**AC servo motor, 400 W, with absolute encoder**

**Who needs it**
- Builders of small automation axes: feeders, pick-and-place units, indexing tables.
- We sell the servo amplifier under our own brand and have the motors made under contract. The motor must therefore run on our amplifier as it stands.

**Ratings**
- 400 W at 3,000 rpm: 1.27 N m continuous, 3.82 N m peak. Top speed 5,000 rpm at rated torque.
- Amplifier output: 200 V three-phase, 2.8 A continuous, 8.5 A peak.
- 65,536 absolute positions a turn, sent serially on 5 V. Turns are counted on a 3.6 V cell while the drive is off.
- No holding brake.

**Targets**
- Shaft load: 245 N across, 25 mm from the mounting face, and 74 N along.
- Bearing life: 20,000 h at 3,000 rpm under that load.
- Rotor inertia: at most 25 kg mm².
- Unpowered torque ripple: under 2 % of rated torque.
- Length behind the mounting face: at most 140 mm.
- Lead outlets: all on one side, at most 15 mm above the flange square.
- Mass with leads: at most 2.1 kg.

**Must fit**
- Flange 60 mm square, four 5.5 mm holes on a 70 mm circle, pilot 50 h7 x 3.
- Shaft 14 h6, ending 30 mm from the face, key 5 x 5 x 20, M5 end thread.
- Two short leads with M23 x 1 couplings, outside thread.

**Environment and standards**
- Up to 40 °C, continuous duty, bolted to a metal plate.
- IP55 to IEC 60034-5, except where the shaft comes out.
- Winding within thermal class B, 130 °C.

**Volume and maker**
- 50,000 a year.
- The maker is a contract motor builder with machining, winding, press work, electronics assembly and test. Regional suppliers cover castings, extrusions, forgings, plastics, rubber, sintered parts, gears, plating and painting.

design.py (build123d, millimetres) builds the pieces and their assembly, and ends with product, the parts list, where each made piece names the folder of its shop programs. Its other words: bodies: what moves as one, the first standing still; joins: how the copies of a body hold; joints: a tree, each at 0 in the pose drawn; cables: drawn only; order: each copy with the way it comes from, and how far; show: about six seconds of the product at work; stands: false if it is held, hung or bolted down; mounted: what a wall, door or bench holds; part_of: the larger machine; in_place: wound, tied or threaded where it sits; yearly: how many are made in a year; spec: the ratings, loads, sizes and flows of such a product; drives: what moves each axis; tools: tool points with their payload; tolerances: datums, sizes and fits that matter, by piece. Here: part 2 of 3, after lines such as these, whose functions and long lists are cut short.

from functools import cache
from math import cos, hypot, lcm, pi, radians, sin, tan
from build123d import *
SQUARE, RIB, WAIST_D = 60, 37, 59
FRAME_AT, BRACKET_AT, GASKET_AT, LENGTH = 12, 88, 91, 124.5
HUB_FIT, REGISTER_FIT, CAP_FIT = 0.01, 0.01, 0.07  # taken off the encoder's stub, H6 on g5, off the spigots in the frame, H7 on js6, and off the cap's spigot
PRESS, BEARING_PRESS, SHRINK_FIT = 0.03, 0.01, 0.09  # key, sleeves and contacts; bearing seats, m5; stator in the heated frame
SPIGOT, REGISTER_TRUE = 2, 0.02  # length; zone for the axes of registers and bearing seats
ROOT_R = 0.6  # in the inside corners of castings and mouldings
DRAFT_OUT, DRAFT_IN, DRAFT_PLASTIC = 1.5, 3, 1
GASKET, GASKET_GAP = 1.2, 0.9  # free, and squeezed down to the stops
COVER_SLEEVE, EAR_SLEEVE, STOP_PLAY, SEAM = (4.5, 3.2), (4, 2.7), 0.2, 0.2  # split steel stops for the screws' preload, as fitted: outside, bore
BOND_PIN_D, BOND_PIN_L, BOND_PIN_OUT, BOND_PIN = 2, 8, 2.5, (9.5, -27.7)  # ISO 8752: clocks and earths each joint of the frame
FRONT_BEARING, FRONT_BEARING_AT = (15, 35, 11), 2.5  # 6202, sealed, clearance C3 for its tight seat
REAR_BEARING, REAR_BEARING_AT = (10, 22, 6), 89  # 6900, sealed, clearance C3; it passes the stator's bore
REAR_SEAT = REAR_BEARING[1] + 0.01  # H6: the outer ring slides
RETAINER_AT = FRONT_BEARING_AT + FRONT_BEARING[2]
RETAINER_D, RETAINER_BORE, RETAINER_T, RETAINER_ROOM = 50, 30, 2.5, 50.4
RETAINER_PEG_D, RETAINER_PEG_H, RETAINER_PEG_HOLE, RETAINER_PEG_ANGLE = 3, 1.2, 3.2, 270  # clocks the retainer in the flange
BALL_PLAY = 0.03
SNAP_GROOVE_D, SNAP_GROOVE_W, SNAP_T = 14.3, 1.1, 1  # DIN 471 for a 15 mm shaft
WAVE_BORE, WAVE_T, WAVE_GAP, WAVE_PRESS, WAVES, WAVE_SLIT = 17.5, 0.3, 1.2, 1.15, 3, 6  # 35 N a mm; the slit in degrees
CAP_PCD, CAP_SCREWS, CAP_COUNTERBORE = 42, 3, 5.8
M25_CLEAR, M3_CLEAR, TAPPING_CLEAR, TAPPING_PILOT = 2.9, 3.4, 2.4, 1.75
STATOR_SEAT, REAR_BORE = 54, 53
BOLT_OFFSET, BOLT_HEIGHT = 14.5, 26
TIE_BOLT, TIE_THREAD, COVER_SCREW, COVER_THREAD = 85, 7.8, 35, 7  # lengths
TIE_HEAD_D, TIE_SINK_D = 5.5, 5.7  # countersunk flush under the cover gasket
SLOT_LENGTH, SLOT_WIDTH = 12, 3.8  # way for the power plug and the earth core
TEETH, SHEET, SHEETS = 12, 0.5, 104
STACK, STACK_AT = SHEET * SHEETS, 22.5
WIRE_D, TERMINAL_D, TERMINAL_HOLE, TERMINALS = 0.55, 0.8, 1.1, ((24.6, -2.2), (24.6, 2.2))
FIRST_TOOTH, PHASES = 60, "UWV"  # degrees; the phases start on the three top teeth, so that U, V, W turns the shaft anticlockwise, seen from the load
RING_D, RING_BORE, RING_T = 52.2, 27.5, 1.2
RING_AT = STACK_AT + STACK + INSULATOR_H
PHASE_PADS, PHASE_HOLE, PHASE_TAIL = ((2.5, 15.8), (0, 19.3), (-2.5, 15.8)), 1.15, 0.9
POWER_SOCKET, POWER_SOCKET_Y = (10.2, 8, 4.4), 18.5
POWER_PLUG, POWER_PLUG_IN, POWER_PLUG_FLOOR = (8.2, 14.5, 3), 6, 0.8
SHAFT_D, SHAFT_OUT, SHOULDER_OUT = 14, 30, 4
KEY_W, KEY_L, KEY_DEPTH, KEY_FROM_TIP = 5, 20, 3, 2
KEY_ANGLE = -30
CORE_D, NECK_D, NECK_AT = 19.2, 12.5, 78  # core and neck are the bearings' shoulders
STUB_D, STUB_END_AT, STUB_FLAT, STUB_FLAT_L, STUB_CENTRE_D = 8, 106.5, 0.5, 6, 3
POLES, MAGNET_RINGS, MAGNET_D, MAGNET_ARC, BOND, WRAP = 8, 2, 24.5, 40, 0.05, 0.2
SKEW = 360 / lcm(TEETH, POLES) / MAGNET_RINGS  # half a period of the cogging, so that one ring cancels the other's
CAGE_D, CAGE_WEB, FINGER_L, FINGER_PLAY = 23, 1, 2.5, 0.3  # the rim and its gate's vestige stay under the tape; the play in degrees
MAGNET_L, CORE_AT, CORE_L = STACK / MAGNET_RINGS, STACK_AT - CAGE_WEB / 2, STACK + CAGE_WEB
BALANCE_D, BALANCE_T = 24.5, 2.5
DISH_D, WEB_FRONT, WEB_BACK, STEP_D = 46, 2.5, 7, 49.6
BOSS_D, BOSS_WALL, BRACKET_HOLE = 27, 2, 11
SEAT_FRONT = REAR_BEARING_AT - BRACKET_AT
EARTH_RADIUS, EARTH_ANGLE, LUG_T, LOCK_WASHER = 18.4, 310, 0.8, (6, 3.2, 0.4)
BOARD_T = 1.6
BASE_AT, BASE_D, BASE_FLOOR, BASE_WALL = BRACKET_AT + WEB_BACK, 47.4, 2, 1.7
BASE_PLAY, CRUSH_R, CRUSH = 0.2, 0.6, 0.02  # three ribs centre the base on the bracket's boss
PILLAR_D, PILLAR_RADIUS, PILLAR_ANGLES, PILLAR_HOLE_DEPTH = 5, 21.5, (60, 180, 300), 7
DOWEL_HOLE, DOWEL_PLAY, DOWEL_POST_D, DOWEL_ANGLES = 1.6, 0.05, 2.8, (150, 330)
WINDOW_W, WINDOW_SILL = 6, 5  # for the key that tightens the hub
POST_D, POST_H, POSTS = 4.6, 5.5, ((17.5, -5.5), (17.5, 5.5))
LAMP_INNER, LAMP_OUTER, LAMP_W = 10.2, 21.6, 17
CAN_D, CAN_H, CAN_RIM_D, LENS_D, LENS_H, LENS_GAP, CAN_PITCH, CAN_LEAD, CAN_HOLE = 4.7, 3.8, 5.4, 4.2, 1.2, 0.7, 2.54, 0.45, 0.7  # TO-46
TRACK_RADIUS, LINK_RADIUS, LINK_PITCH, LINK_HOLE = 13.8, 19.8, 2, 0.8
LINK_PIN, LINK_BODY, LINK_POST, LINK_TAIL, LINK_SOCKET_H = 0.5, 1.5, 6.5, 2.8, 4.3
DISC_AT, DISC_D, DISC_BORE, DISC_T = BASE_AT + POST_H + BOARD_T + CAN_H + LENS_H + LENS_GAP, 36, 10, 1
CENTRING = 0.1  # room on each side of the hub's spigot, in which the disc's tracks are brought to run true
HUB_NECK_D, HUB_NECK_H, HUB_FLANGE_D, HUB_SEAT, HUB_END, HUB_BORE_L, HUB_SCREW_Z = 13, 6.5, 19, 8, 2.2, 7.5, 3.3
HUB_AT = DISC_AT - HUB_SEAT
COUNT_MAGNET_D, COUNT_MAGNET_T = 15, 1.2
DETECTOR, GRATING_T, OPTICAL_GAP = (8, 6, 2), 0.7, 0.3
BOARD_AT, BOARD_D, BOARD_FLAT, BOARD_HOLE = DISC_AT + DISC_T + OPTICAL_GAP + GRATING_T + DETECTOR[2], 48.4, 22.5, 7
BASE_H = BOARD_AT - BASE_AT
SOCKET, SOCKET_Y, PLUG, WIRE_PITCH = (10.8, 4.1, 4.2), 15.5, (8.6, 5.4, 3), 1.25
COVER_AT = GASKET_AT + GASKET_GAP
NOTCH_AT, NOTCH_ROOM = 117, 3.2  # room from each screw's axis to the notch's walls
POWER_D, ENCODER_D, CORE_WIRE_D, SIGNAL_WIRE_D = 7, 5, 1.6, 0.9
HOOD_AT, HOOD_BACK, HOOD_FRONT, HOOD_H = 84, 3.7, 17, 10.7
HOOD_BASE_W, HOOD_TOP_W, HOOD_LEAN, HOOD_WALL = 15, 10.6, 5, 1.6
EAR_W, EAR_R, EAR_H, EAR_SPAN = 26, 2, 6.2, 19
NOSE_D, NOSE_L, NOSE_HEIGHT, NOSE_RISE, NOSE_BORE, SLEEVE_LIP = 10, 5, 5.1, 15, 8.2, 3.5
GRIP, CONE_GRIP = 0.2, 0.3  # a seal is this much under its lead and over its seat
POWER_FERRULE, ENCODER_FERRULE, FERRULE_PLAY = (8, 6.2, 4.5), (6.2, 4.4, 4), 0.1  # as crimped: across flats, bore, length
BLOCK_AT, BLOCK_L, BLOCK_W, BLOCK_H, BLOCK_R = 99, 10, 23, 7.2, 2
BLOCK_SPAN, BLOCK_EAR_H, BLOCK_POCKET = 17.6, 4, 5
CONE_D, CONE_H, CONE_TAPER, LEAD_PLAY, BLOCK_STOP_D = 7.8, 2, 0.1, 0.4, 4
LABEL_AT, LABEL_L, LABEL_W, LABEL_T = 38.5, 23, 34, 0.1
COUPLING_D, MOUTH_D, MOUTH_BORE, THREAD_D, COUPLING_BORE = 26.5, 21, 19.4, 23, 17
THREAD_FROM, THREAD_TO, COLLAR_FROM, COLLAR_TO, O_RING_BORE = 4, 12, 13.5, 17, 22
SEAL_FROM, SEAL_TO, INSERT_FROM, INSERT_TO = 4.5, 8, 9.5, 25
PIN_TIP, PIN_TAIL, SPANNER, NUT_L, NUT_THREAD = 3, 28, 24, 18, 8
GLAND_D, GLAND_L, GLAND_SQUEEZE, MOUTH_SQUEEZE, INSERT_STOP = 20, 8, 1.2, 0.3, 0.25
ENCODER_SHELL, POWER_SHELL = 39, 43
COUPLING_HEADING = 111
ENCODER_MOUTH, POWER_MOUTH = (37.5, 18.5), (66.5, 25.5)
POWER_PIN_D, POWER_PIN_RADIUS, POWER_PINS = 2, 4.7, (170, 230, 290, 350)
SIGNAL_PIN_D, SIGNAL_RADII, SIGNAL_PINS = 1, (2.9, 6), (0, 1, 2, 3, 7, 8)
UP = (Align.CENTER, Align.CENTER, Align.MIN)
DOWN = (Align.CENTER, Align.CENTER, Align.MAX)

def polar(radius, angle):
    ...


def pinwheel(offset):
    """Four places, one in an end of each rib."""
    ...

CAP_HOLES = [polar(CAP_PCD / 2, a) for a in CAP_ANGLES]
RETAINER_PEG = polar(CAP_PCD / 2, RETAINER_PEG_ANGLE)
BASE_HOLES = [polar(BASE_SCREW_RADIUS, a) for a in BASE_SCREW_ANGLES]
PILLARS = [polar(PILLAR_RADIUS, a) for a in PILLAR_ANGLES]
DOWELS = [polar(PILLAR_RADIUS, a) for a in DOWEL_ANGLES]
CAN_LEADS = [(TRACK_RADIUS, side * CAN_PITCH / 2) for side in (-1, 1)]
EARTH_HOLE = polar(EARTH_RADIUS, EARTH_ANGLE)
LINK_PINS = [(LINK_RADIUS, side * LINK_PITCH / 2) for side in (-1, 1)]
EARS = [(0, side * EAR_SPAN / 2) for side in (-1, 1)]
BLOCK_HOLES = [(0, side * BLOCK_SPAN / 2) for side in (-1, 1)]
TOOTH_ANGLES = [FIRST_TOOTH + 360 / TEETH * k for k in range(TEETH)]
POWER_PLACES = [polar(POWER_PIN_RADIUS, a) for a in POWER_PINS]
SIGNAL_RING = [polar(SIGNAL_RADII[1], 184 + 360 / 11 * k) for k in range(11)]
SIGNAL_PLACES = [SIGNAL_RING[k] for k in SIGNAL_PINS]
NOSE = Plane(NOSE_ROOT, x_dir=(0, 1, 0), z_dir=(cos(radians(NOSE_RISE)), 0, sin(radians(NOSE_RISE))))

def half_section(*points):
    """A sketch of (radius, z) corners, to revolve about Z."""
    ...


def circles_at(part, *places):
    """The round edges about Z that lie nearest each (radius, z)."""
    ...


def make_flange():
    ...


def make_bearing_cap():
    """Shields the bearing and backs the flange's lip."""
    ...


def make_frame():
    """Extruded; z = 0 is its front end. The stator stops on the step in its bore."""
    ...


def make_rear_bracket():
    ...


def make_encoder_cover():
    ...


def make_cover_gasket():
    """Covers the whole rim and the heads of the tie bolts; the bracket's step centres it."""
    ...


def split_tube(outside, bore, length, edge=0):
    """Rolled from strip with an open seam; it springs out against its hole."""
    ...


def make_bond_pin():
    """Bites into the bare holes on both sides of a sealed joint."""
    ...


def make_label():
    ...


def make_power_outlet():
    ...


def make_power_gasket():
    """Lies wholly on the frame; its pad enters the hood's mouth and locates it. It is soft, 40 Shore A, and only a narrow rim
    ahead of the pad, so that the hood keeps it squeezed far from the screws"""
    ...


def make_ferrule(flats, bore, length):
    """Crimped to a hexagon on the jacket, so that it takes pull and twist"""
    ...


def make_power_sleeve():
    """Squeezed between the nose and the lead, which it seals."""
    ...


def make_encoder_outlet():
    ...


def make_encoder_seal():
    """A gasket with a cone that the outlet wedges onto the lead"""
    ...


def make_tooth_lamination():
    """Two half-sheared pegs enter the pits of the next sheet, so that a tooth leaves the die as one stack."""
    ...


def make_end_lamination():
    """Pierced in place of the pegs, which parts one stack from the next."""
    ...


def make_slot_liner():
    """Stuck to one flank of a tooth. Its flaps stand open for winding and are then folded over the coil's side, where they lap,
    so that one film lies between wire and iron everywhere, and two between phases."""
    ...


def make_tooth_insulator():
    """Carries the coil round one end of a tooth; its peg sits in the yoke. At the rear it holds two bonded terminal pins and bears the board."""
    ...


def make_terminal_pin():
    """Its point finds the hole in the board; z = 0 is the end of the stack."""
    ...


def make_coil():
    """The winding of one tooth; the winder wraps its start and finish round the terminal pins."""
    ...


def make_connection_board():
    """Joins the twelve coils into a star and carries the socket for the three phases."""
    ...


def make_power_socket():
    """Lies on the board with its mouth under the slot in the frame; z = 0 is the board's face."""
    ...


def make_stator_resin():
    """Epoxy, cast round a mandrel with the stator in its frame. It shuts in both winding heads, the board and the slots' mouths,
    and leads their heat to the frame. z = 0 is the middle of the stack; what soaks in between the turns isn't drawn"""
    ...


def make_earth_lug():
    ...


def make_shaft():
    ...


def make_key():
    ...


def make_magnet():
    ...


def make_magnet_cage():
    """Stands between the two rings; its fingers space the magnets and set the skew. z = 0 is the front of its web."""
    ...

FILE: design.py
def ring(outside, bore, height, edge=0):
    with BuildPart() as part:
        Cylinder(outside / 2, height, align=UP)
        if edge:
            chamfer(part.edges().filter_by(GeomType.CIRCLE), edge)
        Hole(bore / 2)
    return part.part


def make_rotor_wrap():
    return ring(MAGNET_D + 2 * WRAP, MAGNET_D, CORE_L)


def make_balance_ring():
    """Bonded on the core, against the magnets' ends."""
    with BuildPart() as part:
        add(ring(BALANCE_D, CORE_D + BOND, BALANCE_T))
        chamfer(part.edges().filter_by(GeomType.CIRCLE), 0.3)
    return part.part


def make_bearing_retainer():
    with BuildPart() as retainer:
        with BuildSketch():
            Circle(RETAINER_D / 2)
            Circle(RETAINER_BORE / 2, mode=Mode.SUBTRACT)
            with Locations(*CAP_HOLES):
                Circle(2.5 / 2, mode=Mode.SUBTRACT)
        extrude(amount=RETAINER_T)
        with Locations(RETAINER_PEG):  # half-sheared
            Cylinder(RETAINER_PEG_D / 2, RETAINER_PEG_H, align=DOWN)
        with Locations((*RETAINER_PEG, RETAINER_T)):
            Cylinder(RETAINER_PEG_D / 2, RETAINER_PEG_H, align=DOWN, mode=Mode.SUBTRACT)
    return retainer.part


def ball_track(bore, outside, width, play=0):
    """The room that the balls sweep, which ties the two rings together along the axis."""
    with BuildPart() as track:
        with Locations((0, 0, width / 2)):
            Torus((bore + outside) / 4, (outside - bore) / 7 + play)
    return track.part


def make_inner_ring(bore, outside, width):
    with BuildPart() as inner:
        add(ring(bore + 0.32 * (outside - bore), bore, width))
        add(ball_track(bore, outside, width, BALL_PLAY), mode=Mode.SUBTRACT)
    return inner.part


def make_outer_ring(bore, outside, width):
    with BuildPart() as outer:
        add(ring(outside, bore + 0.32 * (outside - bore) + 0.6, width, 0.3))
        add(ball_track(bore, outside, width))
    return outer.part


def make_snap_ring():
    with BuildPart() as snap:
        with BuildSketch():
            with Locations((-0.5, 0)):
                Circle(SNAP_GROOVE_D / 2 + 1.7)
            with Locations((8.7, 2.2), (8.7, -2.2)):
                Circle(1.7)
                Circle(0.85, mode=Mode.SUBTRACT)
            Circle(SNAP_GROOVE_D / 2, mode=Mode.SUBTRACT)
            Rectangle(SNAP_GROOVE_D, 1.4, align=(Align.MIN, Align.CENTER), mode=Mode.SUBTRACT)
        extrude(amount=SNAP_T)
    return snap.part


def make_wave_washer():
    """Three waves at their free height, which is more than the gap in which it presses. It is slit, and springs out against its bore."""
    swing, steps = (WAVE_GAP + WAVE_PRESS - WAVE_T) / 2, 12 * WAVES
    angles = [WAVE_SLIT / 2 + (360 - WAVE_SLIT) * k / steps for k in range(steps + 1)]
    rims = [Edge.make_spline([(*polar(d / 2, a), swing * (1 + cos(radians(WAVES * a)))) for a in angles]) for d in (WAVE_BORE, REAR_SEAT)]
    with BuildPart() as washer:
        add(Solid.extrude(Face.make_surface_from_curves(*rims), (0, 0, WAVE_T)))
    return washer.part


# ---------------------------------------------------------------- encoder


def make_encoder_base():
    lean = BASE_H * tan(radians(DRAFT_PLASTIC))
    outside, inside, pilot = BASE_D / 2, BASE_D / 2 - BASE_WALL, BOSS_D / 2 + BASE_PLAY
    with BuildPart() as base:
        revolve(half_section((pilot + 0.3, 0), (outside, 0), (outside - lean, BASE_H), (inside + lean, BASE_H), (inside, BASE_FLOOR),
                             (pilot, BASE_FLOOR), (pilot, 0.3)), Axis.Z)
        fillet(circles_at(base, (inside, BASE_FLOOR)), ROOT_R)
        with PolarLocations(BOSS_D / 2 - CRUSH + CRUSH_R, 3):
            Cone(CRUSH_R / 2, CRUSH_R, BASE_FLOOR, align=UP)
        with Locations(*DOWELS):  # locate the board
            Cone(DOWEL_POST_D / 2 + lean, DOWEL_POST_D / 2, BASE_H, align=UP)
            with Locations((0, 0, BASE_H)):
                Cylinder((DOWEL_HOLE - DOWEL_PLAY) / 2, BOARD_T, align=UP)
        chamfer(base.edges().group_by(Axis.Z)[-1], 0.3)
        with BuildSketch(Plane.XY.offset(WINDOW_SILL)):
            with PolarLocations(outside, 1, 180 - KEY_ANGLE):
                Rectangle(WINDOW_W, WINDOW_W)
        extrude(amount=BASE_H, taper=-DRAFT_PLASTIC, mode=Mode.SUBTRACT)
        with Locations(*PILLARS):
            Cone(PILLAR_D / 2 + lean, PILLAR_D / 2, BASE_H, align=UP)
        with Locations(*POSTS):
            Cone(POST_D / 2 + 0.1, POST_D / 2, POST_H, align=UP)
            Cone(TAPPING_PILOT / 2 - 0.04, TAPPING_PILOT / 2, POST_H, align=UP, mode=Mode.SUBTRACT)
        with Locations(*[(x, y, BASE_H) for x, y in PILLARS]):
            Cone(TAPPING_PILOT / 2 - 0.06, TAPPING_PILOT / 2, PILLAR_HOLE_DEPTH, align=DOWN, mode=Mode.SUBTRACT)
        with Locations(*PILLARS):  # cored from below
            Cone(1.2, 1.1, BASE_H - PILLAR_HOLE_DEPTH - BASE_WALL, align=UP, mode=Mode.SUBTRACT)
        with Locations(*BASE_HOLES):
            Hole(M25_CLEAR / 2)
    return base.part


def make_lamp_board():
    with BuildPart() as board:
        with BuildSketch():
            with Locations((LAMP_INNER, 0)):
                Rectangle(LAMP_OUTER, LAMP_W, align=(Align.MIN, Align.CENTER))
            Circle(LAMP_OUTER, mode=Mode.INTERSECT)
            with Locations(*POSTS):
                Circle(TAPPING_CLEAR / 2, mode=Mode.SUBTRACT)
            with Locations(*LINK_PINS):
                Circle(LINK_HOLE / 2, mode=Mode.SUBTRACT)
            with Locations(*CAN_LEADS):
                Circle(CAN_HOLE / 2, mode=Mode.SUBTRACT)
        extrude(amount=BOARD_T)
    return board.part


def make_encoder_lamp():
    """A point source at the focus of its lens: one parallel beam, 4 across, for all three tracks."""
    with BuildPart() as lamp:
        with BuildSketch(Plane.XZ):
            with BuildLine():
                Polyline((0, CAN_H + LENS_H), (0, 0), (CAN_RIM_D / 2, 0), (CAN_RIM_D / 2, 0.3), (CAN_D / 2, 0.3), (CAN_D / 2, CAN_H), (LENS_D / 2, CAN_H))
                TangentArc((0, CAN_H + LENS_H), (LENS_D / 2, CAN_H), tangent=(1, 0))
            make_face()
        revolve(axis=Axis.Z)
        with Locations(*[(0, y) for _, y in CAN_LEADS]):
            Cylinder(CAN_LEAD / 2, BOARD_T + 1, align=DOWN)
    return lamp.part


def make_encoder_board():
    with BuildPart() as board:
        with BuildSketch():
            Circle(BOARD_D / 2)
            with Locations((0, BOARD_FLAT)):  # the wires pass over this flat
                Rectangle(BOARD_D, BOARD_D, align=(Align.CENTER, Align.MIN), mode=Mode.SUBTRACT)
            Circle(BOARD_HOLE / 2, mode=Mode.SUBTRACT)
            with Locations(*PILLARS):
                Circle(TAPPING_CLEAR / 2, mode=Mode.SUBTRACT)
            with Locations(*DOWELS):
                Circle(DOWEL_HOLE / 2, mode=Mode.SUBTRACT)
            with Locations(*LINK_PINS):
                Circle(LINK_HOLE / 2, mode=Mode.SUBTRACT)
        extrude(amount=BOARD_T)
    return board.part


HUB_SPIGOT = DISC_BORE / 2 - CENTRING
HUB_OUTSIDE = [(HUB_NECK_D / 2 - 0.3, 0), (HUB_NECK_D / 2, 0.3), (HUB_NECK_D / 2, HUB_NECK_H), (HUB_FLANGE_D / 2, HUB_NECK_H), (HUB_FLANGE_D / 2, HUB_SEAT),
               (HUB_SPIGOT, HUB_SEAT), (HUB_SPIGOT, HUB_SEAT + HUB_END - 0.3), (HUB_SPIGOT - 0.3, HUB_SEAT + HUB_END)]


def make_encoder_hub():
    """Slides 0.8 each way on the stub, to set the optical gap: a jack screw in the M3 thread of its end bears on the shaft and is then taken out.
    The set screw on the stub's flat locks and clocks it."""
    with BuildPart() as hub:
        revolve(half_section(*HUB_OUTSIDE, (3 / 2, HUB_SEAT + HUB_END), (3 / 2, HUB_BORE_L), (STUB_D / 2, HUB_BORE_L),
                             (STUB_D / 2, 0.3), (STUB_D / 2 + 0.3, 0)), Axis.Z)
        with Locations((0, 0, HUB_SCREW_Z)):
            Cylinder(3 / 2, HUB_NECK_D, rotation=(0, 90, 0), align=UP, mode=Mode.SUBTRACT)
    return hub.part


def make_code_disc():
    return ring(DISC_D, DISC_BORE, DISC_T)


def make_count_magnet():
    return ring(COUNT_MAGNET_D, DISC_BORE, COUNT_MAGNET_T)


def make_photodiode_array():
    with BuildPart() as array:
        Box(*DETECTOR, align=DOWN)
    return array.part


def make_grating():
    with BuildPart() as grating:
        Box(*DETECTOR[:2], GRATING_T, align=DOWN)
    return grating.part


def make_lamp_link():
    """Two-pin header on the lamp board."""
    with BuildPart() as link:
        Box(LINK_PITCH, 2 * LINK_PITCH, LINK_BODY, align=UP)
        with Locations(*[(0, y, -LINK_TAIL) for _, y in LINK_PINS]):
            Box(LINK_PIN, LINK_PIN, LINK_TAIL + LINK_BODY + LINK_POST, align=UP)
    return link.part


def make_link_socket():
    """Hangs under the encoder board, which plugs onto the header and lifts off it again."""
    with BuildPart() as socket:
        Box(LINK_PITCH, 2 * LINK_PITCH, LINK_SOCKET_H, align=DOWN)
        with Locations(*[(0, y) for _, y in LINK_PINS]):
            Box(LINK_PIN, LINK_PIN, LINK_TAIL, align=UP)
        with Locations(*[(0, y, -LINK_SOCKET_H) for _, y in LINK_PINS]):
            Box(LINK_PIN, LINK_PIN, LINK_SOCKET_H - 0.8, align=UP, mode=Mode.SUBTRACT)
    return socket.part


def make_encoder_socket():
    with BuildPart() as socket:
        Box(*SOCKET, align=UP)
        with Locations((0, 0.8, SOCKET[2] / 2)):
            Box(PLUG[0], SOCKET[1], PLUG[2], mode=Mode.SUBTRACT)
        with Locations((0, 0, SOCKET[2] / 2)):  # window for the plug's latch
            Box(3.2, 1.2, SOCKET[2], align=UP, mode=Mode.SUBTRACT)
    return socket.part


def make_plug(size, ways, pitch, wire):
    """Goes in along -y."""
    with BuildPart() as plug:
        Box(*size, align=(Align.CENTER, Align.MIN, Align.CENTER))
        with BuildSketch(Plane.YZ):  # latch, which also keys it
            Polygon((0.8, size[2] / 2), (1.8, size[2] / 2), (1.8, size[2] / 2 + 0.35), align=None)
        extrude(amount=1.5, both=True)
        with BuildSketch(Plane.XZ.offset(-size[1])):
            with GridLocations(pitch, 1, ways, 1):
                Circle(wire / 2)
        extrude(amount=2, mode=Mode.SUBTRACT)
    return plug.part


# ---------------------------------------------------------------- couplings


def make_coupling_shell(length):
    body, crest, mouth, bore = COUPLING_D / 2, THREAD_D / 2, MOUTH_D / 2, COUPLING_BORE / 2
    with BuildPart() as shell:
        revolve(half_section(
            (MOUTH_BORE / 2, 0), (mouth - 0.2, 0), (mouth, 0.2), (mouth, THREAD_FROM), (crest, THREAD_FROM + 1), (crest, THREAD_TO),
            (O_RING_BORE / 2, THREAD_TO), (O_RING_BORE / 2, COLLAR_FROM),
            (body - 0.9, COLLAR_FROM), (body - 0.3, COLLAR_FROM + 0.6), (body - 0.3, COLLAR_TO - 0.5), (body - 0.7, COLLAR_TO), (body, COLLAR_TO + 0.7),
            (body, length - 0.4), (body - 0.4, length), (mouth, length), (mouth, length + NUT_THREAD), (bore, length + NUT_THREAD),
            (bore, INSERT_FROM), (bore - INSERT_STOP, INSERT_FROM), (bore - INSERT_STOP, SEAL_TO), (MOUTH_BORE / 2, SEAL_TO)), Axis.Z)
        with BuildSketch(Plane.XY.offset(length - 14)):  # spanner flats
            with PolarLocations(SPANNER / 2, 2, 50):
                Rectangle(3, SPANNER, align=(Align.MIN, Align.CENTER))
        extrude(amount=9, mode=Mode.SUBTRACT)
    return shell.part


def make_gland_nut():
    with BuildPart() as nut:
        Cylinder(COUPLING_D / 2, NUT_L, align=UP)
        fillet(nut.edges().sort_by(Axis.Z)[-1], 2.5)
        chamfer(nut.edges().sort_by(Axis.Z)[0], 0.4)
        Cylinder(MOUTH_D / 2, NUT_THREAD, align=UP, mode=Mode.SUBTRACT)
        Cylinder(GLAND_D / 2, NUT_THREAD + GLAND_L, align=UP, mode=Mode.SUBTRACT)
        Hole(POWER_D / 2 + 1)
    return nut.part


def make_gland_seal(lead):
    return ring(GLAND_D, lead - GRIP, GLAND_L + GLAND_SQUEEZE)


def make_mouth_seal():
    with BuildPart() as seal:
        add(ring(MOUTH_BORE + 2 * MOUTH_SQUEEZE, COUPLING_BORE - 2 * INSERT_STOP, SEAL_TO - SEAL_FROM))
        fillet(seal.edges().filter_by(GeomType.CIRCLE).group_by(Axis.Z)[0].sort_by(SortBy.RADIUS)[0], 0.9)
    return seal.part


def make_coupling_o_ring():
    cord = COLLAR_FROM - THREAD_TO
    with BuildPart() as o_ring:
        Torus((O_RING_BORE + cord) / 2, cord / 2)
    return o_ring.part


def make_insert(places, pin):
    with BuildPart() as insert:
        Cylinder((COUPLING_BORE + PRESS) / 2, INSERT_TO - INSERT_FROM, align=UP)
        with Locations((0, 0), *places):
            Hole((pin - PRESS) / 2)
    return insert.part


def make_pin(d, wire):
    """A crimp pin; z = 0 is the coupling's mouth."""
    with BuildPart() as pin:
        with Locations((0, 0, PIN_TIP)):
            Cylinder(d / 2, INSERT_TO - PIN_TIP, align=UP)
        fillet(pin.edges().sort_by(Axis.Z)[0], d * 0.4)
        with Locations((0, 0, INSERT_TO)):
            add(ring(wire + 0.4, wire, PIN_TAIL - INSERT_TO))
    return pin.part


def make_earth_spring():
    """Ties the coupling's shell to the earth pin; x = 0 is that pin"""
    with BuildPart() as spring:
        with BuildSketch():
            Circle(POWER_PIN_D / 2 + 0.15)
            Rectangle(COUPLING_BORE / 2, POWER_PIN_D / 2, align=(Align.MIN, Align.CENTER))
            with Locations((-POWER_PIN_RADIUS, 0)):
                Circle(COUPLING_BORE / 2, mode=Mode.INTERSECT)
            Circle((POWER_PIN_D - PRESS) / 2, mode=Mode.SUBTRACT)
        extrude(amount=1)
    return spring.part


# ---------------------------------------------------------------- screws


def make_screw(d, length, head_d, head_h, kind):
    """Pan head with a cross recess; z = 0 is under the head. kind: "pan" or "tapping"."""
    point = (0.8 * d, 0.2) if kind == "tapping" else (0.12 * d, 0.38 * d)
    rim, crown = 0.45, 0.29
    with BuildPart() as screw:
        with BuildSketch(Plane.XZ):
            with BuildLine():
                Polyline((crown * head_d, head_h), (0, head_h), (0, -length), (point[1], -length), (d / 2, point[0] - length), (d / 2, 0),
                         (head_d / 2, 0), (head_d / 2, rim * head_h))
                RadiusArc((head_d / 2, rim * head_h), (crown * head_d, head_h), -head_d / 2)
            make_face()
        revolve(axis=Axis.Z)
        with BuildSketch(Plane.XY.offset(head_h)):
            Rectangle(head_d / 2, d / 5)
            Rectangle(d / 5, head_d / 2)
        extrude(amount=-0.55 * head_h, mode=Mode.SUBTRACT)
    return screw.part


def make_tie_bolt():
    """z = 0 is the top of its countersunk head."""
    edge = (TIE_SINK_D - TIE_HEAD_D) / 2
    with BuildPart() as bolt:
        revolve(half_section((0, 0), (0, -TIE_BOLT), (1.15, -TIE_BOLT), (3 / 2, 0.35 - TIE_BOLT), (3 / 2, (3 - TIE_SINK_D) / 2),
                             (TIE_HEAD_D / 2, -edge), (TIE_HEAD_D / 2, 0)), Axis.Z)
        with BuildSketch():
            RegularPolygon(2 / 2, 6, major_radius=False)
        extrude(amount=-1.2, mode=Mode.SUBTRACT)
    return bolt.part


def make_set_screw(d, length):
    """z = 0 is its top face."""
    with BuildPart() as screw:
        Cylinder(d / 2, length, align=DOWN)
        chamfer(screw.edges().sort_by(Axis.Z)[0], 0.12 * d)
        with BuildSketch():
            RegularPolygon(d / 4, 6, major_radius=False)
        extrude(amount=-0.4 * d, mode=Mode.SUBTRACT)
    return screw.part


# ---------------------------------------------------------------- places

AXIS_HEIGHT = SQUARE / 2
MOTOR = Plane((0, 0, AXIS_HEIGHT), x_dir=(0, 1, 0), z_dir=(1, 0, 0)).location


def forward(station, turn=0):
    """On the motor's axis, +z toward the shaft end."""
    return MOTOR * Pos(0, 0, -station) * Rot(0, 0, turn)


def rearward(station, turn=0):
    """On the motor's axis, +z toward the cover; +y stays up."""
    return forward(station) * Rot(0, 180, 0) * Rot(0, 0, turn)


def on_top(station, height=0):
    return Pos(-station, 0, SQUARE + height)


def lying(mouth):
    return Plane((*mouth, COUPLING_D / 2), x_dir=(*polar(1, COUPLING_HEADING + 90), 0), z_dir=(*polar(1, COUPLING_HEADING), 0)).location


STACK_MIDDLE = STACK_AT + STACK / 2
HOOD, BLOCK = on_top(HOOD_AT, GASKET_GAP), on_top(BLOCK_AT, GASKET_GAP)
BOARD = rearward(BOARD_AT)
LAMP_BOARD = rearward(BASE_AT + POST_H)
PLUG_PLACE = BOARD * Pos(0, SOCKET_Y - SOCKET[1] / 2 + 0.8, BOARD_T + SOCKET[2] / 2)
RING_FACE = rearward(RING_AT + RING_T)
POWER_PLUG_PLACE = RING_FACE * Pos(0, POWER_SOCKET_Y + POWER_SOCKET[1] / 2 - POWER_PLUG_IN, POWER_PLUG_FLOOR + POWER_PLUG[2] / 2)
HUB = rearward(HUB_AT, 180 - KEY_ANGLE)
LUG = rearward(BRACKET_AT + WEB_FRONT) * Pos(*EARTH_HOLE) * Rot(0, 0, EARTH_ANGLE - 105) * Rot(180, 0, 0)
POWER_COUPLING, ENCODER_COUPLING = lying(POWER_MOUTH), lying(ENCODER_MOUTH)
SQUEEZE = (GASKET_GAP - GASKET) / 2
POWER_JACKET = HOOD_WALL + POWER_FERRULE[2]  # how far the jacket reaches into the hood

if __name__ == "__main__":
    lamination, liner, insulator, coil = make_tooth_lamination(), make_slot_liner(), make_tooth_insulator(), make_coil()
    end_lamination, terminal_pin, magnet, balance_ring = make_end_lamination(), make_terminal_pin(), make_magnet(), make_balance_ring()
    cover_sleeve, ear_sleeve, bond_pin = split_tube(*COVER_SLEEVE, NOTCH_AT - GASKET_AT), split_tube(*EAR_SLEEVE, GASKET_GAP + EAR_H), make_bond_pin()
    nut, mouth_seal, o_ring = make_gland_nut(), make_mouth_seal(), make_coupling_o_ring()
    power_pin, signal_pin = make_pin(POWER_PIN_D, CORE_WIRE_D), make_pin(SIGNAL_PIN_D, SIGNAL_WIRE_D)
    power_insert = make_insert([polar(POWER_PIN_RADIUS, POWER_PINS[0] + 60 * k) for k in range(6)], POWER_PIN_D)
    signal_insert = make_insert(SIGNAL_RING + [polar(SIGNAL_RADII[0], 20 + 72 * k) for k in range(5)], SIGNAL_PIN_D)
    cap_screw, tie_bolt = make_screw(2.5, 16, 5, 2.1, "pan"), make_tie_bolt()
    cover_screw, hood_screw, base_screw = make_screw(3, COVER_SCREW, 5.6, 2.4, "pan"), make_screw(2.5, 10, 5, 2.1, "pan"), make_screw(2.5, 6, 5, 2.1, "pan")
    board_screw, block_screw = (make_screw(2.2, length, 4.2, 1.8, "tapping") for length in (6.5, 9.5))
    assembly = Compound(children=[
        forward(0) * make_flange(),  # Flange-1
        forward(0) * make_bearing_cap(),  # Bearing cap-1
        forward(FRAME_AT) * make_frame(),  # Frame-1
        rearward(BRACKET_AT) * make_rear_bracket(),  # Rear bracket-1
        rearward(GASKET_AT + SQUEEZE) * make_cover_gasket(),  # Cover gasket-1
        rearward(COVER_AT) * make_encoder_cover(),  # Encoder cover-1
        on_top(LABEL_AT) * make_label(),  # Label-1
        *[forward(0) * Pos(*p) * cap_screw for p in CAP_HOLES],  # Cap screw
        *[rearward(GASKET_AT) * Pos(*p) * tie_bolt for p in pinwheel(-BOLT_OFFSET)],  # Tie bolt
        *[forward(at) * Pos(*BOND_PIN) * bond_pin for at in (FRAME_AT + BOND_PIN_L - BOND_PIN_OUT, BRACKET_AT + BOND_PIN_OUT)],  # Bond pin
        *[rearward(GASKET_AT) * Pos(*p) * cover_sleeve for p in pinwheel(BOLT_OFFSET)],  # Cover sleeve
        *[rearward(NOTCH_AT) * Pos(*p) * cover_screw for p in pinwheel(BOLT_OFFSET)],  # Cover screw
        *[forward(STACK_AT + STACK - k * SHEET, a) * lamination for a in TOOTH_ANGLES for k in range(SHEETS - 1)],  # Tooth lamination
        *[forward(STACK_AT + SHEET, a) * end_lamination for a in TOOTH_ANGLES],  # End lamination
        *[forward(STACK_MIDDLE, a) * Rot(flip, 0, 0) * liner for a in TOOTH_ANGLES for flip in (0, 180)],  # Slot liner
        *[forward(STACK_MIDDLE, a) * Rot(flip, 0, 0) * Pos(0, 0, STACK / 2) * insulator for a in TOOTH_ANGLES for flip in (0, 180)],  # Tooth insulator
        *[forward(STACK_AT + STACK, a) * Rot(180, 0, 0) * Pos(*p) * terminal_pin for a in TOOTH_ANGLES for p in TERMINALS],  # Terminal pin
        *[forward(STACK_MIDDLE, a) * coil for a in TOOTH_ANGLES],  # Coil
        rearward(RING_AT) * make_connection_board(),  # Connection board-1
        RING_FACE * make_power_socket(),  # Power socket-1
        POWER_PLUG_PLACE * make_plug(POWER_PLUG, len(PHASE_PADS), PHASE_PADS[0][0], CORE_WIRE_D),  # Power plug-1
        rearward(STACK_MIDDLE) * make_stator_resin(),  # Stator resin-1
        LUG * make_earth_lug(),  # Earth lug-1
        LUG * Pos(0, 0, LUG_T) * ring(*LOCK_WASHER),  # Earth washer-1
        LUG * Pos(0, 0, LUG_T + LOCK_WASHER[2]) * make_screw(3, 5, 5.6, 2.4, "pan"),  # Earth screw-1
        forward(0, KEY_ANGLE) * make_shaft(),  # Shaft-1
        forward(KEY_FROM_TIP + KEY_L / 2 - SHAFT_OUT, KEY_ANGLE) * Pos(SHAFT_D / 2 - KEY_DEPTH, 0) * make_key(),  # Key-1
        *[forward(CORE_AT + k * (MAGNET_L + CAGE_WEB), 360 / POLES * pole + k * SKEW) * magnet for k in range(MAGNET_RINGS) for pole in range(POLES)],  # Magnet
        rearward(CORE_AT + MAGNET_L) * make_magnet_cage(),  # Magnet cage-1
        rearward(CORE_AT) * make_rotor_wrap(),  # Rotor wrap-1
        *[place * balance_ring for place in (forward(CORE_AT), rearward(CORE_AT + CORE_L))],  # Balance ring
        rearward(FRONT_BEARING_AT) * make_inner_ring(*FRONT_BEARING),  # Front bearing inner ring-1
        rearward(FRONT_BEARING_AT) * make_outer_ring(*FRONT_BEARING),  # Front bearing outer ring-1
        forward(FRONT_BEARING_AT) * make_snap_ring(),  # Snap ring-1
        rearward(RETAINER_AT) * make_bearing_retainer(),  # Bearing retainer-1
        rearward(REAR_BEARING_AT) * make_inner_ring(*REAR_BEARING),  # Rear bearing inner ring-1
        rearward(REAR_BEARING_AT) * make_outer_ring(*REAR_BEARING),  # Rear bearing outer ring-1
        rearward(REAR_BEARING_AT + REAR_BEARING[2] - WAVE_PRESS / 2) * make_wave_washer(),  # Wave washer-1
        rearward(BASE_AT) * make_encoder_base(),  # Encoder base-1
        *[rearward(BASE_AT + BASE_FLOOR) * Pos(*p) * base_screw for p in BASE_HOLES],  # Base screw
        LAMP_BOARD * make_lamp_board(),  # Lamp board-1

        LAMP_BOARD * Pos(LINK_RADIUS, 0, BOARD_T) * make_lamp_link(),  # Lamp link-1
        LAMP_BOARD * Pos(TRACK_RADIUS, 0, BOARD_T) * make_encoder_lamp(),  # Encoder lamp-1
        *[LAMP_BOARD * Pos(*p, BOARD_T) * board_screw for p in POSTS],  # Lamp screw
        HUB * make_encoder_hub(),  # Encoder hub-1
        rearward(DISC_AT) * make_code_disc(),  # Code disc-1
        rearward(DISC_AT + DISC_T) * make_count_magnet(),  # Count magnet-1
        HUB * Pos(STUB_D / 2 - STUB_FLAT + 3, 0, HUB_SCREW_Z) * Rot(0, 90, 0) * make_set_screw(3, 3),  # Hub screw-1
        BOARD * make_encoder_board(),  # Encoder board-1
        BOARD * Pos(TRACK_RADIUS, 0) * make_photodiode_array(),  # Photodiode array-1
        BOARD * Pos(TRACK_RADIUS, 0, -DETECTOR[2]) * make_grating(),  # Grating-1
        BOARD * Pos(0, SOCKET_Y, BOARD_T) * make_encoder_socket(),  # Encoder socket-1
        BOARD * Pos(LINK_RADIUS, 0) * make_link_socket(),  # Link socket-1
        PLUG_PLACE * make_plug(PLUG, len(SIGNAL_PINS), WIRE_PITCH, SIGNAL_WIRE_D),  # Encoder plug-1
        *[BOARD * Pos(*p, BOARD_T) * board_screw for p in PILLARS],  # Board screw
        on_top(HOOD_AT, SQUEEZE) * make_power_gasket(),  # Power gasket-1
        HOOD * make_power_outlet(),  # Power outlet-1
        HOOD * NOSE.location * make_power_sleeve(),  # Power sleeve-1
        HOOD * NOSE.location * Pos(0, 0, -POWER_JACKET) * make_ferrule(*POWER_FERRULE),  # Power ferrule-1
        *[on_top(HOOD_AT) * Pos(*p) * ear_sleeve for p in EARS],  # Outlet sleeve
        *[HOOD * Pos(*p, EAR_H) * hood_screw for p in EARS],  # Power outlet screw
        on_top(BLOCK_AT, SQUEEZE) * make_encoder_seal(),  # Encoder seal-1
        BLOCK * Pos(0, 0, CONE_H) * make_ferrule(*ENCODER_FERRULE),  # Encoder ferrule-1
        BLOCK * make_encoder_outlet(),  # Encoder outlet-1
        *[BLOCK * Pos(*p, BLOCK_EAR_H) * block_screw for p in BLOCK_HOLES],  # Encoder outlet screw
        POWER_COUPLING * make_coupling_shell(POWER_SHELL),  # Power coupling shell-1
        POWER_COUPLING * Pos(0, 0, INSERT_FROM) * power_insert,  # Power coupling insert-1
        *[POWER_COUPLING * Pos(*p) * power_pin for p in POWER_PLACES],  # Power pin
        POWER_COUPLING * Pos(*POWER_PLACES[-1], INSERT_TO) * Rot(0, 0, POWER_PINS[-1]) * make_earth_spring(),  # Earth spring-1
        POWER_COUPLING * Pos(0, 0, SEAL_FROM) * mouth_seal,  # Power mouth seal-1
        POWER_COUPLING * Pos(0, 0, (THREAD_TO + COLLAR_FROM) / 2) * o_ring,  # Power coupling O-ring-1
        POWER_COUPLING * Pos(0, 0, POWER_SHELL + NUT_THREAD - GLAND_SQUEEZE / 2) * make_gland_seal(POWER_D),  # Power gland seal-1
        POWER_COUPLING * Pos(0, 0, POWER_SHELL) * nut,  # Power gland nut-1
        ENCODER_COUPLING * make_coupling_shell(ENCODER_SHELL),  # Encoder coupling shell-1
        ENCODER_COUPLING * Pos(0, 0, INSERT_FROM) * signal_insert,  # Encoder coupling insert-1
        *[ENCODER_COUPLING * Pos(*p) * signal_pin for p in SIGNAL_PLACES],  # Signal pin
        ENCODER_COUPLING * Pos(0, 0, SEAL_FROM) * mouth_seal,  # Encoder mouth seal-1
        ENCODER_COUPLING * Pos(0, 0, (THREAD_TO + COLLAR_FROM) / 2) * o_ring,  # Encoder coupling O-ring-1
        ENCODER_COUPLING * Pos(0, 0, ENCODER_SHELL + NUT_THREAD - GLAND_SQUEEZE / 2) * make_gland_seal(ENCODER_D),  # Encoder gland seal-1
        ENCODER_COUPLING * Pos(0, 0, ENCODER_SHELL) * nut,  # Encoder gland nut-1
    ])

# ---------------------------------------------------------------- wiring
# Supply, all from the drive:
#   200 V three-phase, 2.8 A (8.5 A peak): power pins U, V, W > 0.5 mm2 cores > power plug and socket > connection board > terminal pins > coils > star point
#   protective earth: fourth power pin > green and yellow core > lug on the rear bracket > bond pin > frame and core > bond pin > flange;
#     the cover's screws and steel sleeves tie frame and bracket a second time, and the tie bolts bracket and flange
#   5 V, 150 mA at most, and 0 V: signal pins > encoder plug > encoder board > link socket > lamp board
#   3.6 V backup cell, 20 uA: signal pins > encoder plug > resistor and diode > regulator > turn counter; a divider lets the controller warn of a low cell
#   serial pair: line driver > surge diodes at the socket > encoder plug > signal pins
# The drive fuses and switches all of these. The motor has no brake, fan, temperature sensor or stop button.
# Each lead is a jacket with its cores; the encoder lead's shield, which ends on its coupling's shell, is left out


def station(place, point=(0, 0, 0), way=(0, 0, 1)):
    """A cross-section of a cable, from a point and a direction in a piece's own coordinates."""
    return Plane(place * Plane(point, z_dir=way).location)


def spot(section, x=0, y=0):
    return ["stator", list(section.from_local_coords((x, y, 0))), list(section.z_dir)]


def run(*stations):
    """The cross-sections along a cable, free of twist. A bare point takes its direction from its neighbours."""
    points, sections = [s.origin if isinstance(s, Plane) else Vector(s) for s in stations], [stations[0]]
    for k, here in enumerate(stations[1:], 1):
        way = here.z_dir if isinstance(here, Plane) else ((points[k + 1] - points[k]).normalized() + (points[k] - points[k - 1]).normalized()).normalized()
        across, before = sections[-1].x_dir, sections[-1].z_dir
        sections.append(Plane(points[k], x_dir=across - (before + way) * (across.dot(way) / (1 + before.dot(way))), z_dir=way))
    return sections


def cable(d, finish, *through):
    return {"d": d, "finish": finish, "through": list(through)}


INWARD, JACKET_END = (0, 0, -1), NUT_THREAD - 2  # each jacket ends just inside its gland
POWER_RUN = [(-46, 4, 78), (-35, 17, 88), (-28, 38, 91), (-17, 70, 87), (-8, 93, 82), (6, 106, 62), (24, 108, 38), (36, 101, 22)]
ENCODER_RUN = [(-90, 2, 94), (-73, 11, 101), (-57, 27, 95), (-42, 43, 94), (-26, 63, 95), (-11, 82, 89), (-1, 94, 69), (4, 96, 39), (9, 89, 20)]
POWER_LEAD = run(*[Plane(HOOD * NOSE.location * Pos(0, 0, z)) for z in (-POWER_JACKET, NOSE_L)], *POWER_RUN,
                 *[station(POWER_COUPLING, (0, 0, z), INWARD) for z in (POWER_SHELL + NUT_L, POWER_SHELL + JACKET_END)])
# Slack: a loop of signal wires behind the board lets the cover come off, and half a turn of earth core lets the bracket come off
SIGNAL_LOOP = [((-5, 10, 8.8), (-1, -2, 0)), ((-8, 0, 8.8), (0, -1, 0)), ((0, -7.5, 8.8), (1, 0, 0)), ((8, 0, 8.8), (0, 1, 0)),
               ((5.6, 19, 8.9), (-0.2, 1, 0)), ((3.5, 25.4, 2.6), (-0.3, 0, -1)), ((0.3, 25.4, -8.3), INWARD)]
EARTH_LOOP = [station(rearward(BRACKET_AT + z), (*polar(19.5, angle), 0), (*polar(1, angle - 90), 0)) for angle, z in ((245, 0.2), (195, -1), (140, -3.6))]
SIGNAL_RUN = run(*[station(BOARD, *place) for place in SIGNAL_LOOP], *[station(BLOCK, (0, 0, z)) for z in (-1, BLOCK_H + 5)], *ENCODER_RUN,
                 *[station(ENCODER_COUPLING, (0, 0, z), INWARD) for z in (ENCODER_SHELL + NUT_L, ENCODER_SHELL + JACKET_END)])
POWER_CORES = {"U": "red", "V": "white", "W": "blue", "PE": "green"}  # in the order of the coupling's pins
POWER_LAY = dict(zip((*PHASES, "PE"), (180, 90, 0, 270)))  # in the order of the plug's ways, and where each lies in the jacket
POWER_CROSSING = {"V": [station(POWER_COUPLING, (*polar(POWER_PIN_RADIUS, 270), 40), INWARD)]}  # inside the coupling, V goes round W
HOOD_BENDS = [((4.2, -2, 3.7), (1, 0.15, 0)), ((4.8, 0, 4.6), (1, 0, 0)), ((4.2, 2, 3.9), (1, -0.15, 0)), ((3.2, 3.4, 2.2), (1, -0.65, 0))]
SIGNAL_LAY = {"red": 180, "black": 240, "orange": 120, "grey": 300, "blue": 60, "white": 0}  # 5 V, 0 V, cell plus and minus, serial pair

cables = [cable(d, "black rubber", *map(spot, lead)) for d, lead in ((POWER_D, POWER_LEAD), (ENCODER_D, SIGNAL_RUN[len(SIGNAL_LOOP):]))]
terminals = [[station(POWER_PLUG_PLACE, (x, POWER_PLUG[1] - 0.5, 0), (0, 1, 0))] for x, _ in PHASE_PADS]
terminals.append([*[station(LUG, (x, 0, 1.5), (1, 0, 0)) for x in (5, 8)], *EARTH_LOOP, *[station(HOOD, (0, (SLOT_LENGTH - CORE_WIRE_D) / 2 - 0.2, z)) for z in (-4.5, -1.3)]])
for (core, lay), terminal, bend in zip(POWER_LAY.items(), terminals, HOOD_BENDS):
    colour, pin = POWER_CORES[core], POWER_PLACES[list(POWER_CORES).index(core)]
    cables.append(cable(CORE_WIRE_D, f"{colour} plastic", *map(spot, terminal), spot(station(HOOD, *bend)), *[spot(section, *polar(1.3, lay)) for section in POWER_LEAD],
                        *map(spot, POWER_CROSSING.get(core, [])), spot(station(POWER_COUPLING, (*pin, PIN_TAIL - 2), INWARD))))
for k, ((colour, lay), pin) in enumerate(zip(SIGNAL_LAY.items(), SIGNAL_PLACES)):
    across = (2.5 - k) * WIRE_PITCH
    ribbon = [station(PLUG_PLACE, (across, PLUG[1] - 0.3, 0), (0, 1, 0)), station(BOARD, (0.9 * across, 22, 6.3)), station(BOARD, (0.8 * across, 19.4, 8.9), (0, -1, 0))]
    cables.append(cable(SIGNAL_WIRE_D, f"{colour} plastic", *map(spot, ribbon), *[spot(section, *polar(1, lay)) for section in SIGNAL_RUN],
                        spot(station(ENCODER_COUPLING, (*pin, PIN_TAIL - 2), INWARD))))

# ---------------------------------------------------------------- product


def copies(name, count, start=0):
    return [f"{name}-{start + k + 1}" for k in range(count)]


def made(name, material, finish, **more):
    return {name: {"folder": name.lower().replace(" ", "_"), "material": material, "finish": finish, **more}}


def screw(name, size):
    return {name: {"bought": size, "finish": "zinc steel"}}


def bought(name, what, material, finish, **more):
    return {name: {"bought": what, "material": material, "finish": finish, **more}}


def put(names, way=None, travel=20):
    step = {"put": [names] if isinstance(names, str) else names}
    return {**step, "from": list(way), "travel": travel} if way else step


def group(name, steps, way=None, travel=20):
    return [{"group": name, "steps": steps}, put(f"@{name}", way, travel)]


FRONT, REAR, ABOVE, BELOW = (1, 0, 0), (-1, 0, 0), (0, 0, 1), (0, 0, -1)
STACKS = [[*copies("Tooth lamination", SHEETS - 1, k * (SHEETS - 1)), f"End lamination-{k + 1}"] for k in range(TEETH)]
MAGNETS = copies("Magnet", POLES * MAGNET_RINGS)
LOCKED = [("Cap screw", CAP_SCREWS, "Bearing retainer-1"), ("Tie bolt", 4, "Flange-1"), ("Hub screw", 1, "Encoder hub-1"), ("Base screw", 2, "Rear bracket-1"),
          ("Cover screw", 4, "Frame-1"), ("Power outlet screw", 2, "Frame-1")]
COUPLINGS = {"Power": ("Power pin", len(POWER_PLACES), "M23 power connector for the lead, 7 places, pins, 630 V 20 A"),
             "Encoder": ("Signal pin", len(SIGNAL_PLACES), "M23 signal connector for the lead, 17 places, pins, 60 V 7 A")}


def outward(angle):
    return (0, *polar(1, angle))


def tooth_steps(k):
    """Tooth k leaves the die as one stack, a sheet a stroke. It is insulated and wound by itself, then slid into the ring."""
    (first, *sheets), angle = STACKS[k], TOOTH_ANGLES[k]
    liners, insulators = copies("Slot liner", 2, 2 * k), copies("Tooth insulator", 2, 2 * k)
    return group(f"tooth {k + 1}", [
        put(first), *[put(sheet, FRONT, 3) for sheet in sheets],
        put(liners[0], outward(angle + 90), 10), put(liners[1], outward(angle - 90), 10),
        put(insulators[0], FRONT, 10), put(insulators[1], REAR, 10), put(copies("Terminal pin", 2, 2 * k), REAR, 10),
        {"put": [f"Coil-{k + 1}"], "in_place": "wound"}], FRONT if k else None, 70)


def coupling_parts(side):
    pin, count, _ = COUPLINGS[side]
    parts = [f"{side} {part}-1" for part in ("coupling shell", "coupling insert", "mouth seal", "coupling O-ring", "gland seal", "gland nut")]
    return parts + copies(pin, count) + (["Earth spring-1"] if side == "Power" else [])


def coupling_pieces(side):
    pin, _, unit = COUPLINGS[side]
    return {**bought(f"{side} coupling shell", unit, "zinc", "nickel"), **bought(f"{side} gland nut", unit, "brass C360", "nickel"),
            **bought(f"{side} coupling insert", unit, "PA6", "white plastic"), **bought(pin, unit, "brass C360", "gold"),
            **bought(f"{side} mouth seal", unit, "rubber FKM", "#5f9048 rubber"), **bought(f"{side} coupling O-ring", unit, "rubber NBR", "black rubber"),
            **bought(f"{side} gland seal", unit, "rubber NBR", "black rubber")}


product = {
    "name": "AC servo motor, 400 W, 60 mm flange",
    "yearly": 50000,
    "pieces": {
        **made("Flange", "aluminium A380", "aluminium"),
        **made("Bearing cap", "aluminium A380", "black paint"),
        **made("Frame", "aluminium 6063-T6", "black paint"),
        **made("Rear bracket", "aluminium A380", "black paint"),
        **made("Encoder cover", "PBT-GF30 V0", "black plastic"),
        **made("Cover gasket", "rubber NBR", "black rubber"),
        **made("Label", "PET", "white plastic"),
        **made("Tooth lamination", "electrical steel M400-50A", "steel"),
        **made("End lamination", "electrical steel M400-50A", "steel"),
        **made("Slot liner", "PET", "#e8e2c8 plastic", flexible=True, set=True),
        **made("Tooth insulator", "PBT-GF30 V0", "white plastic"),
        **made("Connection board", "FR4", "green plastic"),
        **made("Shaft", "steel C45", "steel"),
        **made("Magnet cage", "PBT-GF30 V0", "white plastic"),
        **made("Balance ring", "aluminium 6061-T6", "aluminium"),
        **made("Bearing retainer", "steel DC01", "zinc steel"),
        **made("Encoder base", "PPS-GF40", "black plastic"),
        **made("Encoder hub", "aluminium 6061-T6", "aluminium"),
        **made("Lamp board", "FR4", "green plastic"),
        **made("Encoder board", "FR4", "green plastic"),
        **made("Power outlet", "PBT-GF30 V0", "black plastic"),
        **made("Power gasket", "rubber NBR", "black rubber"),
        **made("Power sleeve", "rubber NBR", "black rubber"),
        **made("Encoder outlet", "PBT-GF30 V0", "black plastic"),
        **made("Encoder seal", "rubber NBR", "black rubber"),
        **bought("Coil", "motor winding of enamelled copper wire 0.55, 55 turns, 2.8 A", "copper", "copper", grams=15),
        **bought("Stator resin", "filled epoxy potting compound, 155 C", "epoxy", "black plastic", grams=32),
        **bought("Terminal pin", "pointed bobbin terminal pin 0.8 x 5.5", "brass C260", "tin"),
        **bought("Power socket", "keyed board socket, side entry, 3 ways, pitch 2.5, 250 V 9 A, 125 C", "PA6-GF30 V0", "white plastic", grams=0.6),
        **bought("Power plug", "latching plug with crimp contacts, 3 ways, pitch 2.5, 250 V 9 A, 125 C", "PA6-GF30 V0", "white plastic", grams=0.6),
        **bought("Rotor wrap", "resin-impregnated glass banding tape 0.2 mm", "glass fibre", "#c9b56a plastic", grams=1.5),
        **bought("Magnet", "NdFeB arc magnet N42SH, 24.5 x 19.3 x 26, 40 degrees", "NdFeB", "nickel", grams=3.9),
        **bought("Key", "parallel key DIN 6885 A 5x5x20", "steel C45", "steel"),
        **bought("Snap ring", "circlip DIN 471 15x1", "spring steel", "blackened steel", flexible=True),
        **bought("Wave washer", "gap-type wave spring washer 22 x 17.5 x 0.3 that clings in its bore, 2.35 free, 40 N at 1.2", "spring steel", "blackened steel", flexible=True),
        **bought("Code disc", "glass code disc 36 x 10 x 1, chromium tracks of 512, 511 and 496 lines", "glass", "clear", grams=2.3),
        **bought("Encoder lamp", "infrared LED for encoders, 850 nm, 20 mA, point source with collimating lens, TO-46", "steel", "nickel", grams=0.3),
        **bought("Grating", "glass grating 8 x 6 x 0.7", "glass", "clear", grams=0.1),
        **bought("Photodiode array", "three-track photodiode array with amplifiers, 3.3 V", "epoxy", "black plastic", grams=0.2),
        **bought("Count magnet", "ring magnet 15 x 10 x 1.2, two poles across", "ferrite", "dark grey plastic", grams=0.5),
        **bought("Lamp link", "pin header 1 x 2, pitch 2", "brass C260", "gold", grams=0.1),
        **bought("Link socket", "pin socket 1 x 2, pitch 2", "PA6", "black plastic", grams=0.1),
        **bought("Encoder socket", "JST GH socket SM06B-GHS-TB", "PA6", "white plastic", grams=0.3),
        **bought("Encoder plug", "JST GH plug GHR-06V-S", "PA6", "white plastic", grams=0.2),
        **bought("Earth lug", "crimp ring terminal M3 for the earth core", "copper", "tin"),
        **bought("Earth washer", "toothed lock washer DIN 6797 A 3.2", "spring steel", "zinc steel"),
        **bought("Power ferrule", "hexagon crimp ferrule for a 7 mm jacket", "brass C260", "tin"),
        **bought("Encoder ferrule", "hexagon crimp ferrule for a 5 mm jacket", "brass C260", "tin"),
        **bought("Cover sleeve", "split-seam compression limiter 4.5 x 3.2 x 26, 4.7 free", "spring steel", "zinc steel"),
        **bought("Outlet sleeve", "split-seam compression limiter 4 x 2.7 x 7.1, 4.2 free", "spring steel", "zinc steel"),
        **bought("Bond pin", "slotted spring pin ISO 8752 2x8", "stainless spring steel 301", "steel"),
        **coupling_pieces("Power"), **coupling_pieces("Encoder"), **bought("Earth spring", COUPLINGS["Power"][2], "phosphor bronze", "tin"),
        "Front bearing inner ring": {"bought": "BEARING 6202"}, "Front bearing outer ring": {"bought": "BEARING 6202"},
        "Rear bearing inner ring": {"bought": "BEARING 6900"}, "Rear bearing outer ring": {"bought": "BEARING 6900"},
        **screw("Cap screw", "ISO7045 M2.5x16"),
        **bought("Tie bolt", f"long countersunk screw M3 x {TIE_BOLT}, head {TIE_HEAD_D} across, class 8.8", "bolt steel 23MnB4", "zinc steel",
                 threads=[{"male": True, "d": 3, "pitch": 0.5, "from": [0, 0, 18 - TIE_BOLT], "to": [0, 0, -TIE_BOLT]}]),
        **screw("Cover screw", f"ISO7045 M3x{COVER_SCREW}"), **screw("Earth screw", "ISO7045 M3x5"),
        **screw("Base screw", "ISO7045 M2.5x6"), **screw("Hub screw", "ISO4026 M3x3"),
        **screw("Lamp screw", "TAPPING 2.2x6.5"), **screw("Board screw", "TAPPING 2.2x6.5"),
        **screw("Power outlet screw", "ISO7045 M2.5x10"), **screw("Encoder outlet screw", "TAPPING 2.2x9.5"),
    },
    "bodies": {
        "stator": ["Flange-1"],
        "rotor": ["Shaft-1", "Key-1", *MAGNETS, "Magnet cage-1", "Rotor wrap-1", *copies("Balance ring", 2), "Front bearing inner ring-1", "Rear bearing inner ring-1",
                  "Snap ring-1", "Encoder hub-1", "Code disc-1", "Count magnet-1", "Hub screw-1"],
    },
    "joins": [
        *[[a, b, "press"] for stack in STACKS for a, b in zip(stack, stack[1:])],  # interlocked in the die
        *[[STACKS[k - 1][end], STACKS[k][end], "weld"] for k in range(TEETH) for end in (0, -1)],  # laser seams along the outer notches, named by their end sheets
        *[[stack[SHEETS // 2], "Frame-1", "glue"] for stack in STACKS],
        *[[f"Coil-{k + 1}", part, "glue"] for k in range(TEETH) for name in ("Slot liner", "Tooth insulator") for part in copies(name, 2, 2 * k)],  # resin
        *[[f"Slot liner-{k + 1}", STACKS[k // 2][SHEETS // 2], "glue"] for k in range(2 * TEETH)],  # adhesive back
        *[[pin, other, how] for k in range(TEETH) for pin in copies("Terminal pin", 2, 2 * k)
          for other, how in ((f"Tooth insulator-{2 * k + 2}", "glue"), (f"Coil-{k + 1}", "solder"), ("Connection board-1", "solder"))],
        ["Power socket-1", "Connection board-1", "solder"], ["Power plug-1", "Power socket-1", "snap"],
        *[["Stator resin-1", part, "glue"] for part in ("Frame-1", "Connection board-1", *copies("Coil", TEETH))],
        *[[magnet, other, "glue"] for magnet in MAGNETS for other in ("Shaft-1", "Rotor wrap-1")],
        *[[part, "Shaft-1", "glue"] for part in ("Magnet cage-1", *copies("Balance ring", 2))],
        *[[part, "Shaft-1", "press"] for part in ("Front bearing inner ring-1", "Rear bearing inner ring-1", "Key-1")],
        ["Snap ring-1", "Shaft-1", "snap"],
        *[[part, "Frame-1", "glue"] for part in ("Flange-1", "Rear bracket-1")],  # liquid gasket, which only seals and parts again; the tie bolts hold
        *[[pin, part, "press"] for pin, end in zip(copies("Bond pin", 2), ("Flange-1", "Rear bracket-1")) for part in ("Frame-1", end)],
        *[[sleeve, "Encoder cover-1", "press"] for sleeve in copies("Cover sleeve", 4)],
        *[[sleeve, "Power outlet-1", "press"] for sleeve in copies("Outlet sleeve", 2)],
        *[[one, part, "glue"] for name, count, part in LOCKED for one in copies(name, count)],  # thread-locking compound, which lets go under a driver
        ["Code disc-1", "Encoder hub-1", "glue"], ["Count magnet-1", "Encoder hub-1", "glue"],
        ["Photodiode array-1", "Encoder board-1", "solder"], ["Grating-1", "Photodiode array-1", "glue"],
        ["Encoder socket-1", "Encoder board-1", "solder"], ["Encoder plug-1", "Encoder socket-1", "snap"],
        ["Encoder lamp-1", "Lamp board-1", "solder"], ["Lamp link-1", "Lamp board-1", "solder"], ["Link socket-1", "Encoder board-1", "solder"],
        ["Power ferrule-1", "Power outlet-1", "glue"],  # against a push; wall and cheeks take pull and twist
        ["Power sleeve-1", "Power outlet-1", "glue"], ["Label-1", "Frame-1", "glue"],
        *[[f"{side} coupling shell-1", f"{side} {part}-1", "press"] for side in COUPLINGS for part in ("coupling insert", "mouth seal")],
        *[[f"{side} coupling insert-1", pin, "press"] for side, (name, count, _) in COUPLINGS.items() for pin in copies(name, count)],
        ["Earth spring-1", f"Power pin-{len(POWER_PLACES)}", "press"],
    ],
    "joints": [{"name": "shaft", "type": "hinge", "on": "stator", "moves": "rotor", "at": [0, 0, AXIS_HEIGHT], "axis": list(FRONT)}],
    "drives": [{"joint": "shaft", "by": ["Coil-1", "Magnet-1"], "rated": 1.27, "peak": 3.82, "speed": 5000 * 6, "brake": False}],
    "tools": [{"on": "Shaft-1", "at": [SHAFT_OUT - 5, 0, AXIS_HEIGHT], "payload_kg": 25}],
    # Both registers run true to their bearing seats and to the stator's seat, which sets the air gap and the shaft's squareness to the face
    "tolerances": {
        "Flange": {"features": [{"at": [(STATOR_SEAT - REGISTER_FIT) / 2, 0, -FRAME_AT - SPIGOT / 2], "size": [0, 2 * REGISTER_FIT], "position": REGISTER_TRUE}]},
        "Frame": {"features": [{"at": [REAR_BORE / 2, 0, FRAME_AT - BRACKET_AT + SPIGOT / 2], "size": "H7", "position": REGISTER_TRUE}]},
        "Rear bracket": {"features": [{"at": [(REAR_BORE - REGISTER_FIT) / 2, 0, -SPIGOT / 2], "size": [0, 2 * REGISTER_FIT], "position": REGISTER_TRUE},
                                      {"at": [REAR_SEAT / 2, 0, SEAT_FRONT + REAR_BEARING[2] / 2], "size": "js6", "position": REGISTER_TRUE}]},
    },
    "cables": cables,
    "order": [
        put("Frame-1"),
        # A mandrel, keyed in the slots' mouths and to the frame's top, brings the socket under the slot; it then forms the resin's bore
        *group("wound stator", [*[step for k in range(TEETH) for step in tooth_steps(k)],
                                *group("connections", [put("Connection board-1"), put("Power socket-1", REAR)], REAR)], FRONT, 80),
        {"put": ["Stator resin-1"], "in_place": "poured"},
        put("Bond pin-1", FRONT, 10), put("Bond pin-2", REAR, 10),
        # The magnets are bonded unmagnetised; the rotor is magnetised and balanced, and a guide leads it into the stator with both bearings on
        *group("rotor", [
            put("Shaft-1"), put("Magnet cage-1", REAR, 65),
            *[put(magnet, outward(360 / POLES * k + k // POLES * SKEW), 10) for k, magnet in enumerate(MAGNETS)],
            put("Balance ring-1", FRONT, 60), put("Balance ring-2", REAR, 35),
            {"put": ["Rotor wrap-1"], "in_place": "wound"},
            put(["Rear bearing inner ring-1", "Rear bearing outer ring-1"], REAR, 25),
            *group("flange", [put("Flange-1"), put(["Front bearing inner ring-1", "Front bearing outer ring-1"], REAR), put("Bearing retainer-1", REAR)], FRONT, 50),
            put("Snap ring-1", FRONT, 40), put("Bearing cap-1", FRONT, 40), put(copies("Cap screw", CAP_SCREWS), FRONT, 25)], FRONT, 110),
        # The earth core comes in through the frame's slot, lug first
        *group("bracket", [put("Rear bracket-1"), *[put(f"{part}-1", FRONT) for part in ("Earth lug", "Earth washer", "Earth screw", "Wave washer")]], REAR, 30),
        put(copies("Tie bolt", 4), REAR, TIE_BOLT + 5),
        # The gasket goes on first; the outlet stands back on its lead until the plug is home
        put("Power gasket-1", ABOVE), put("Power plug-1", ABOVE),
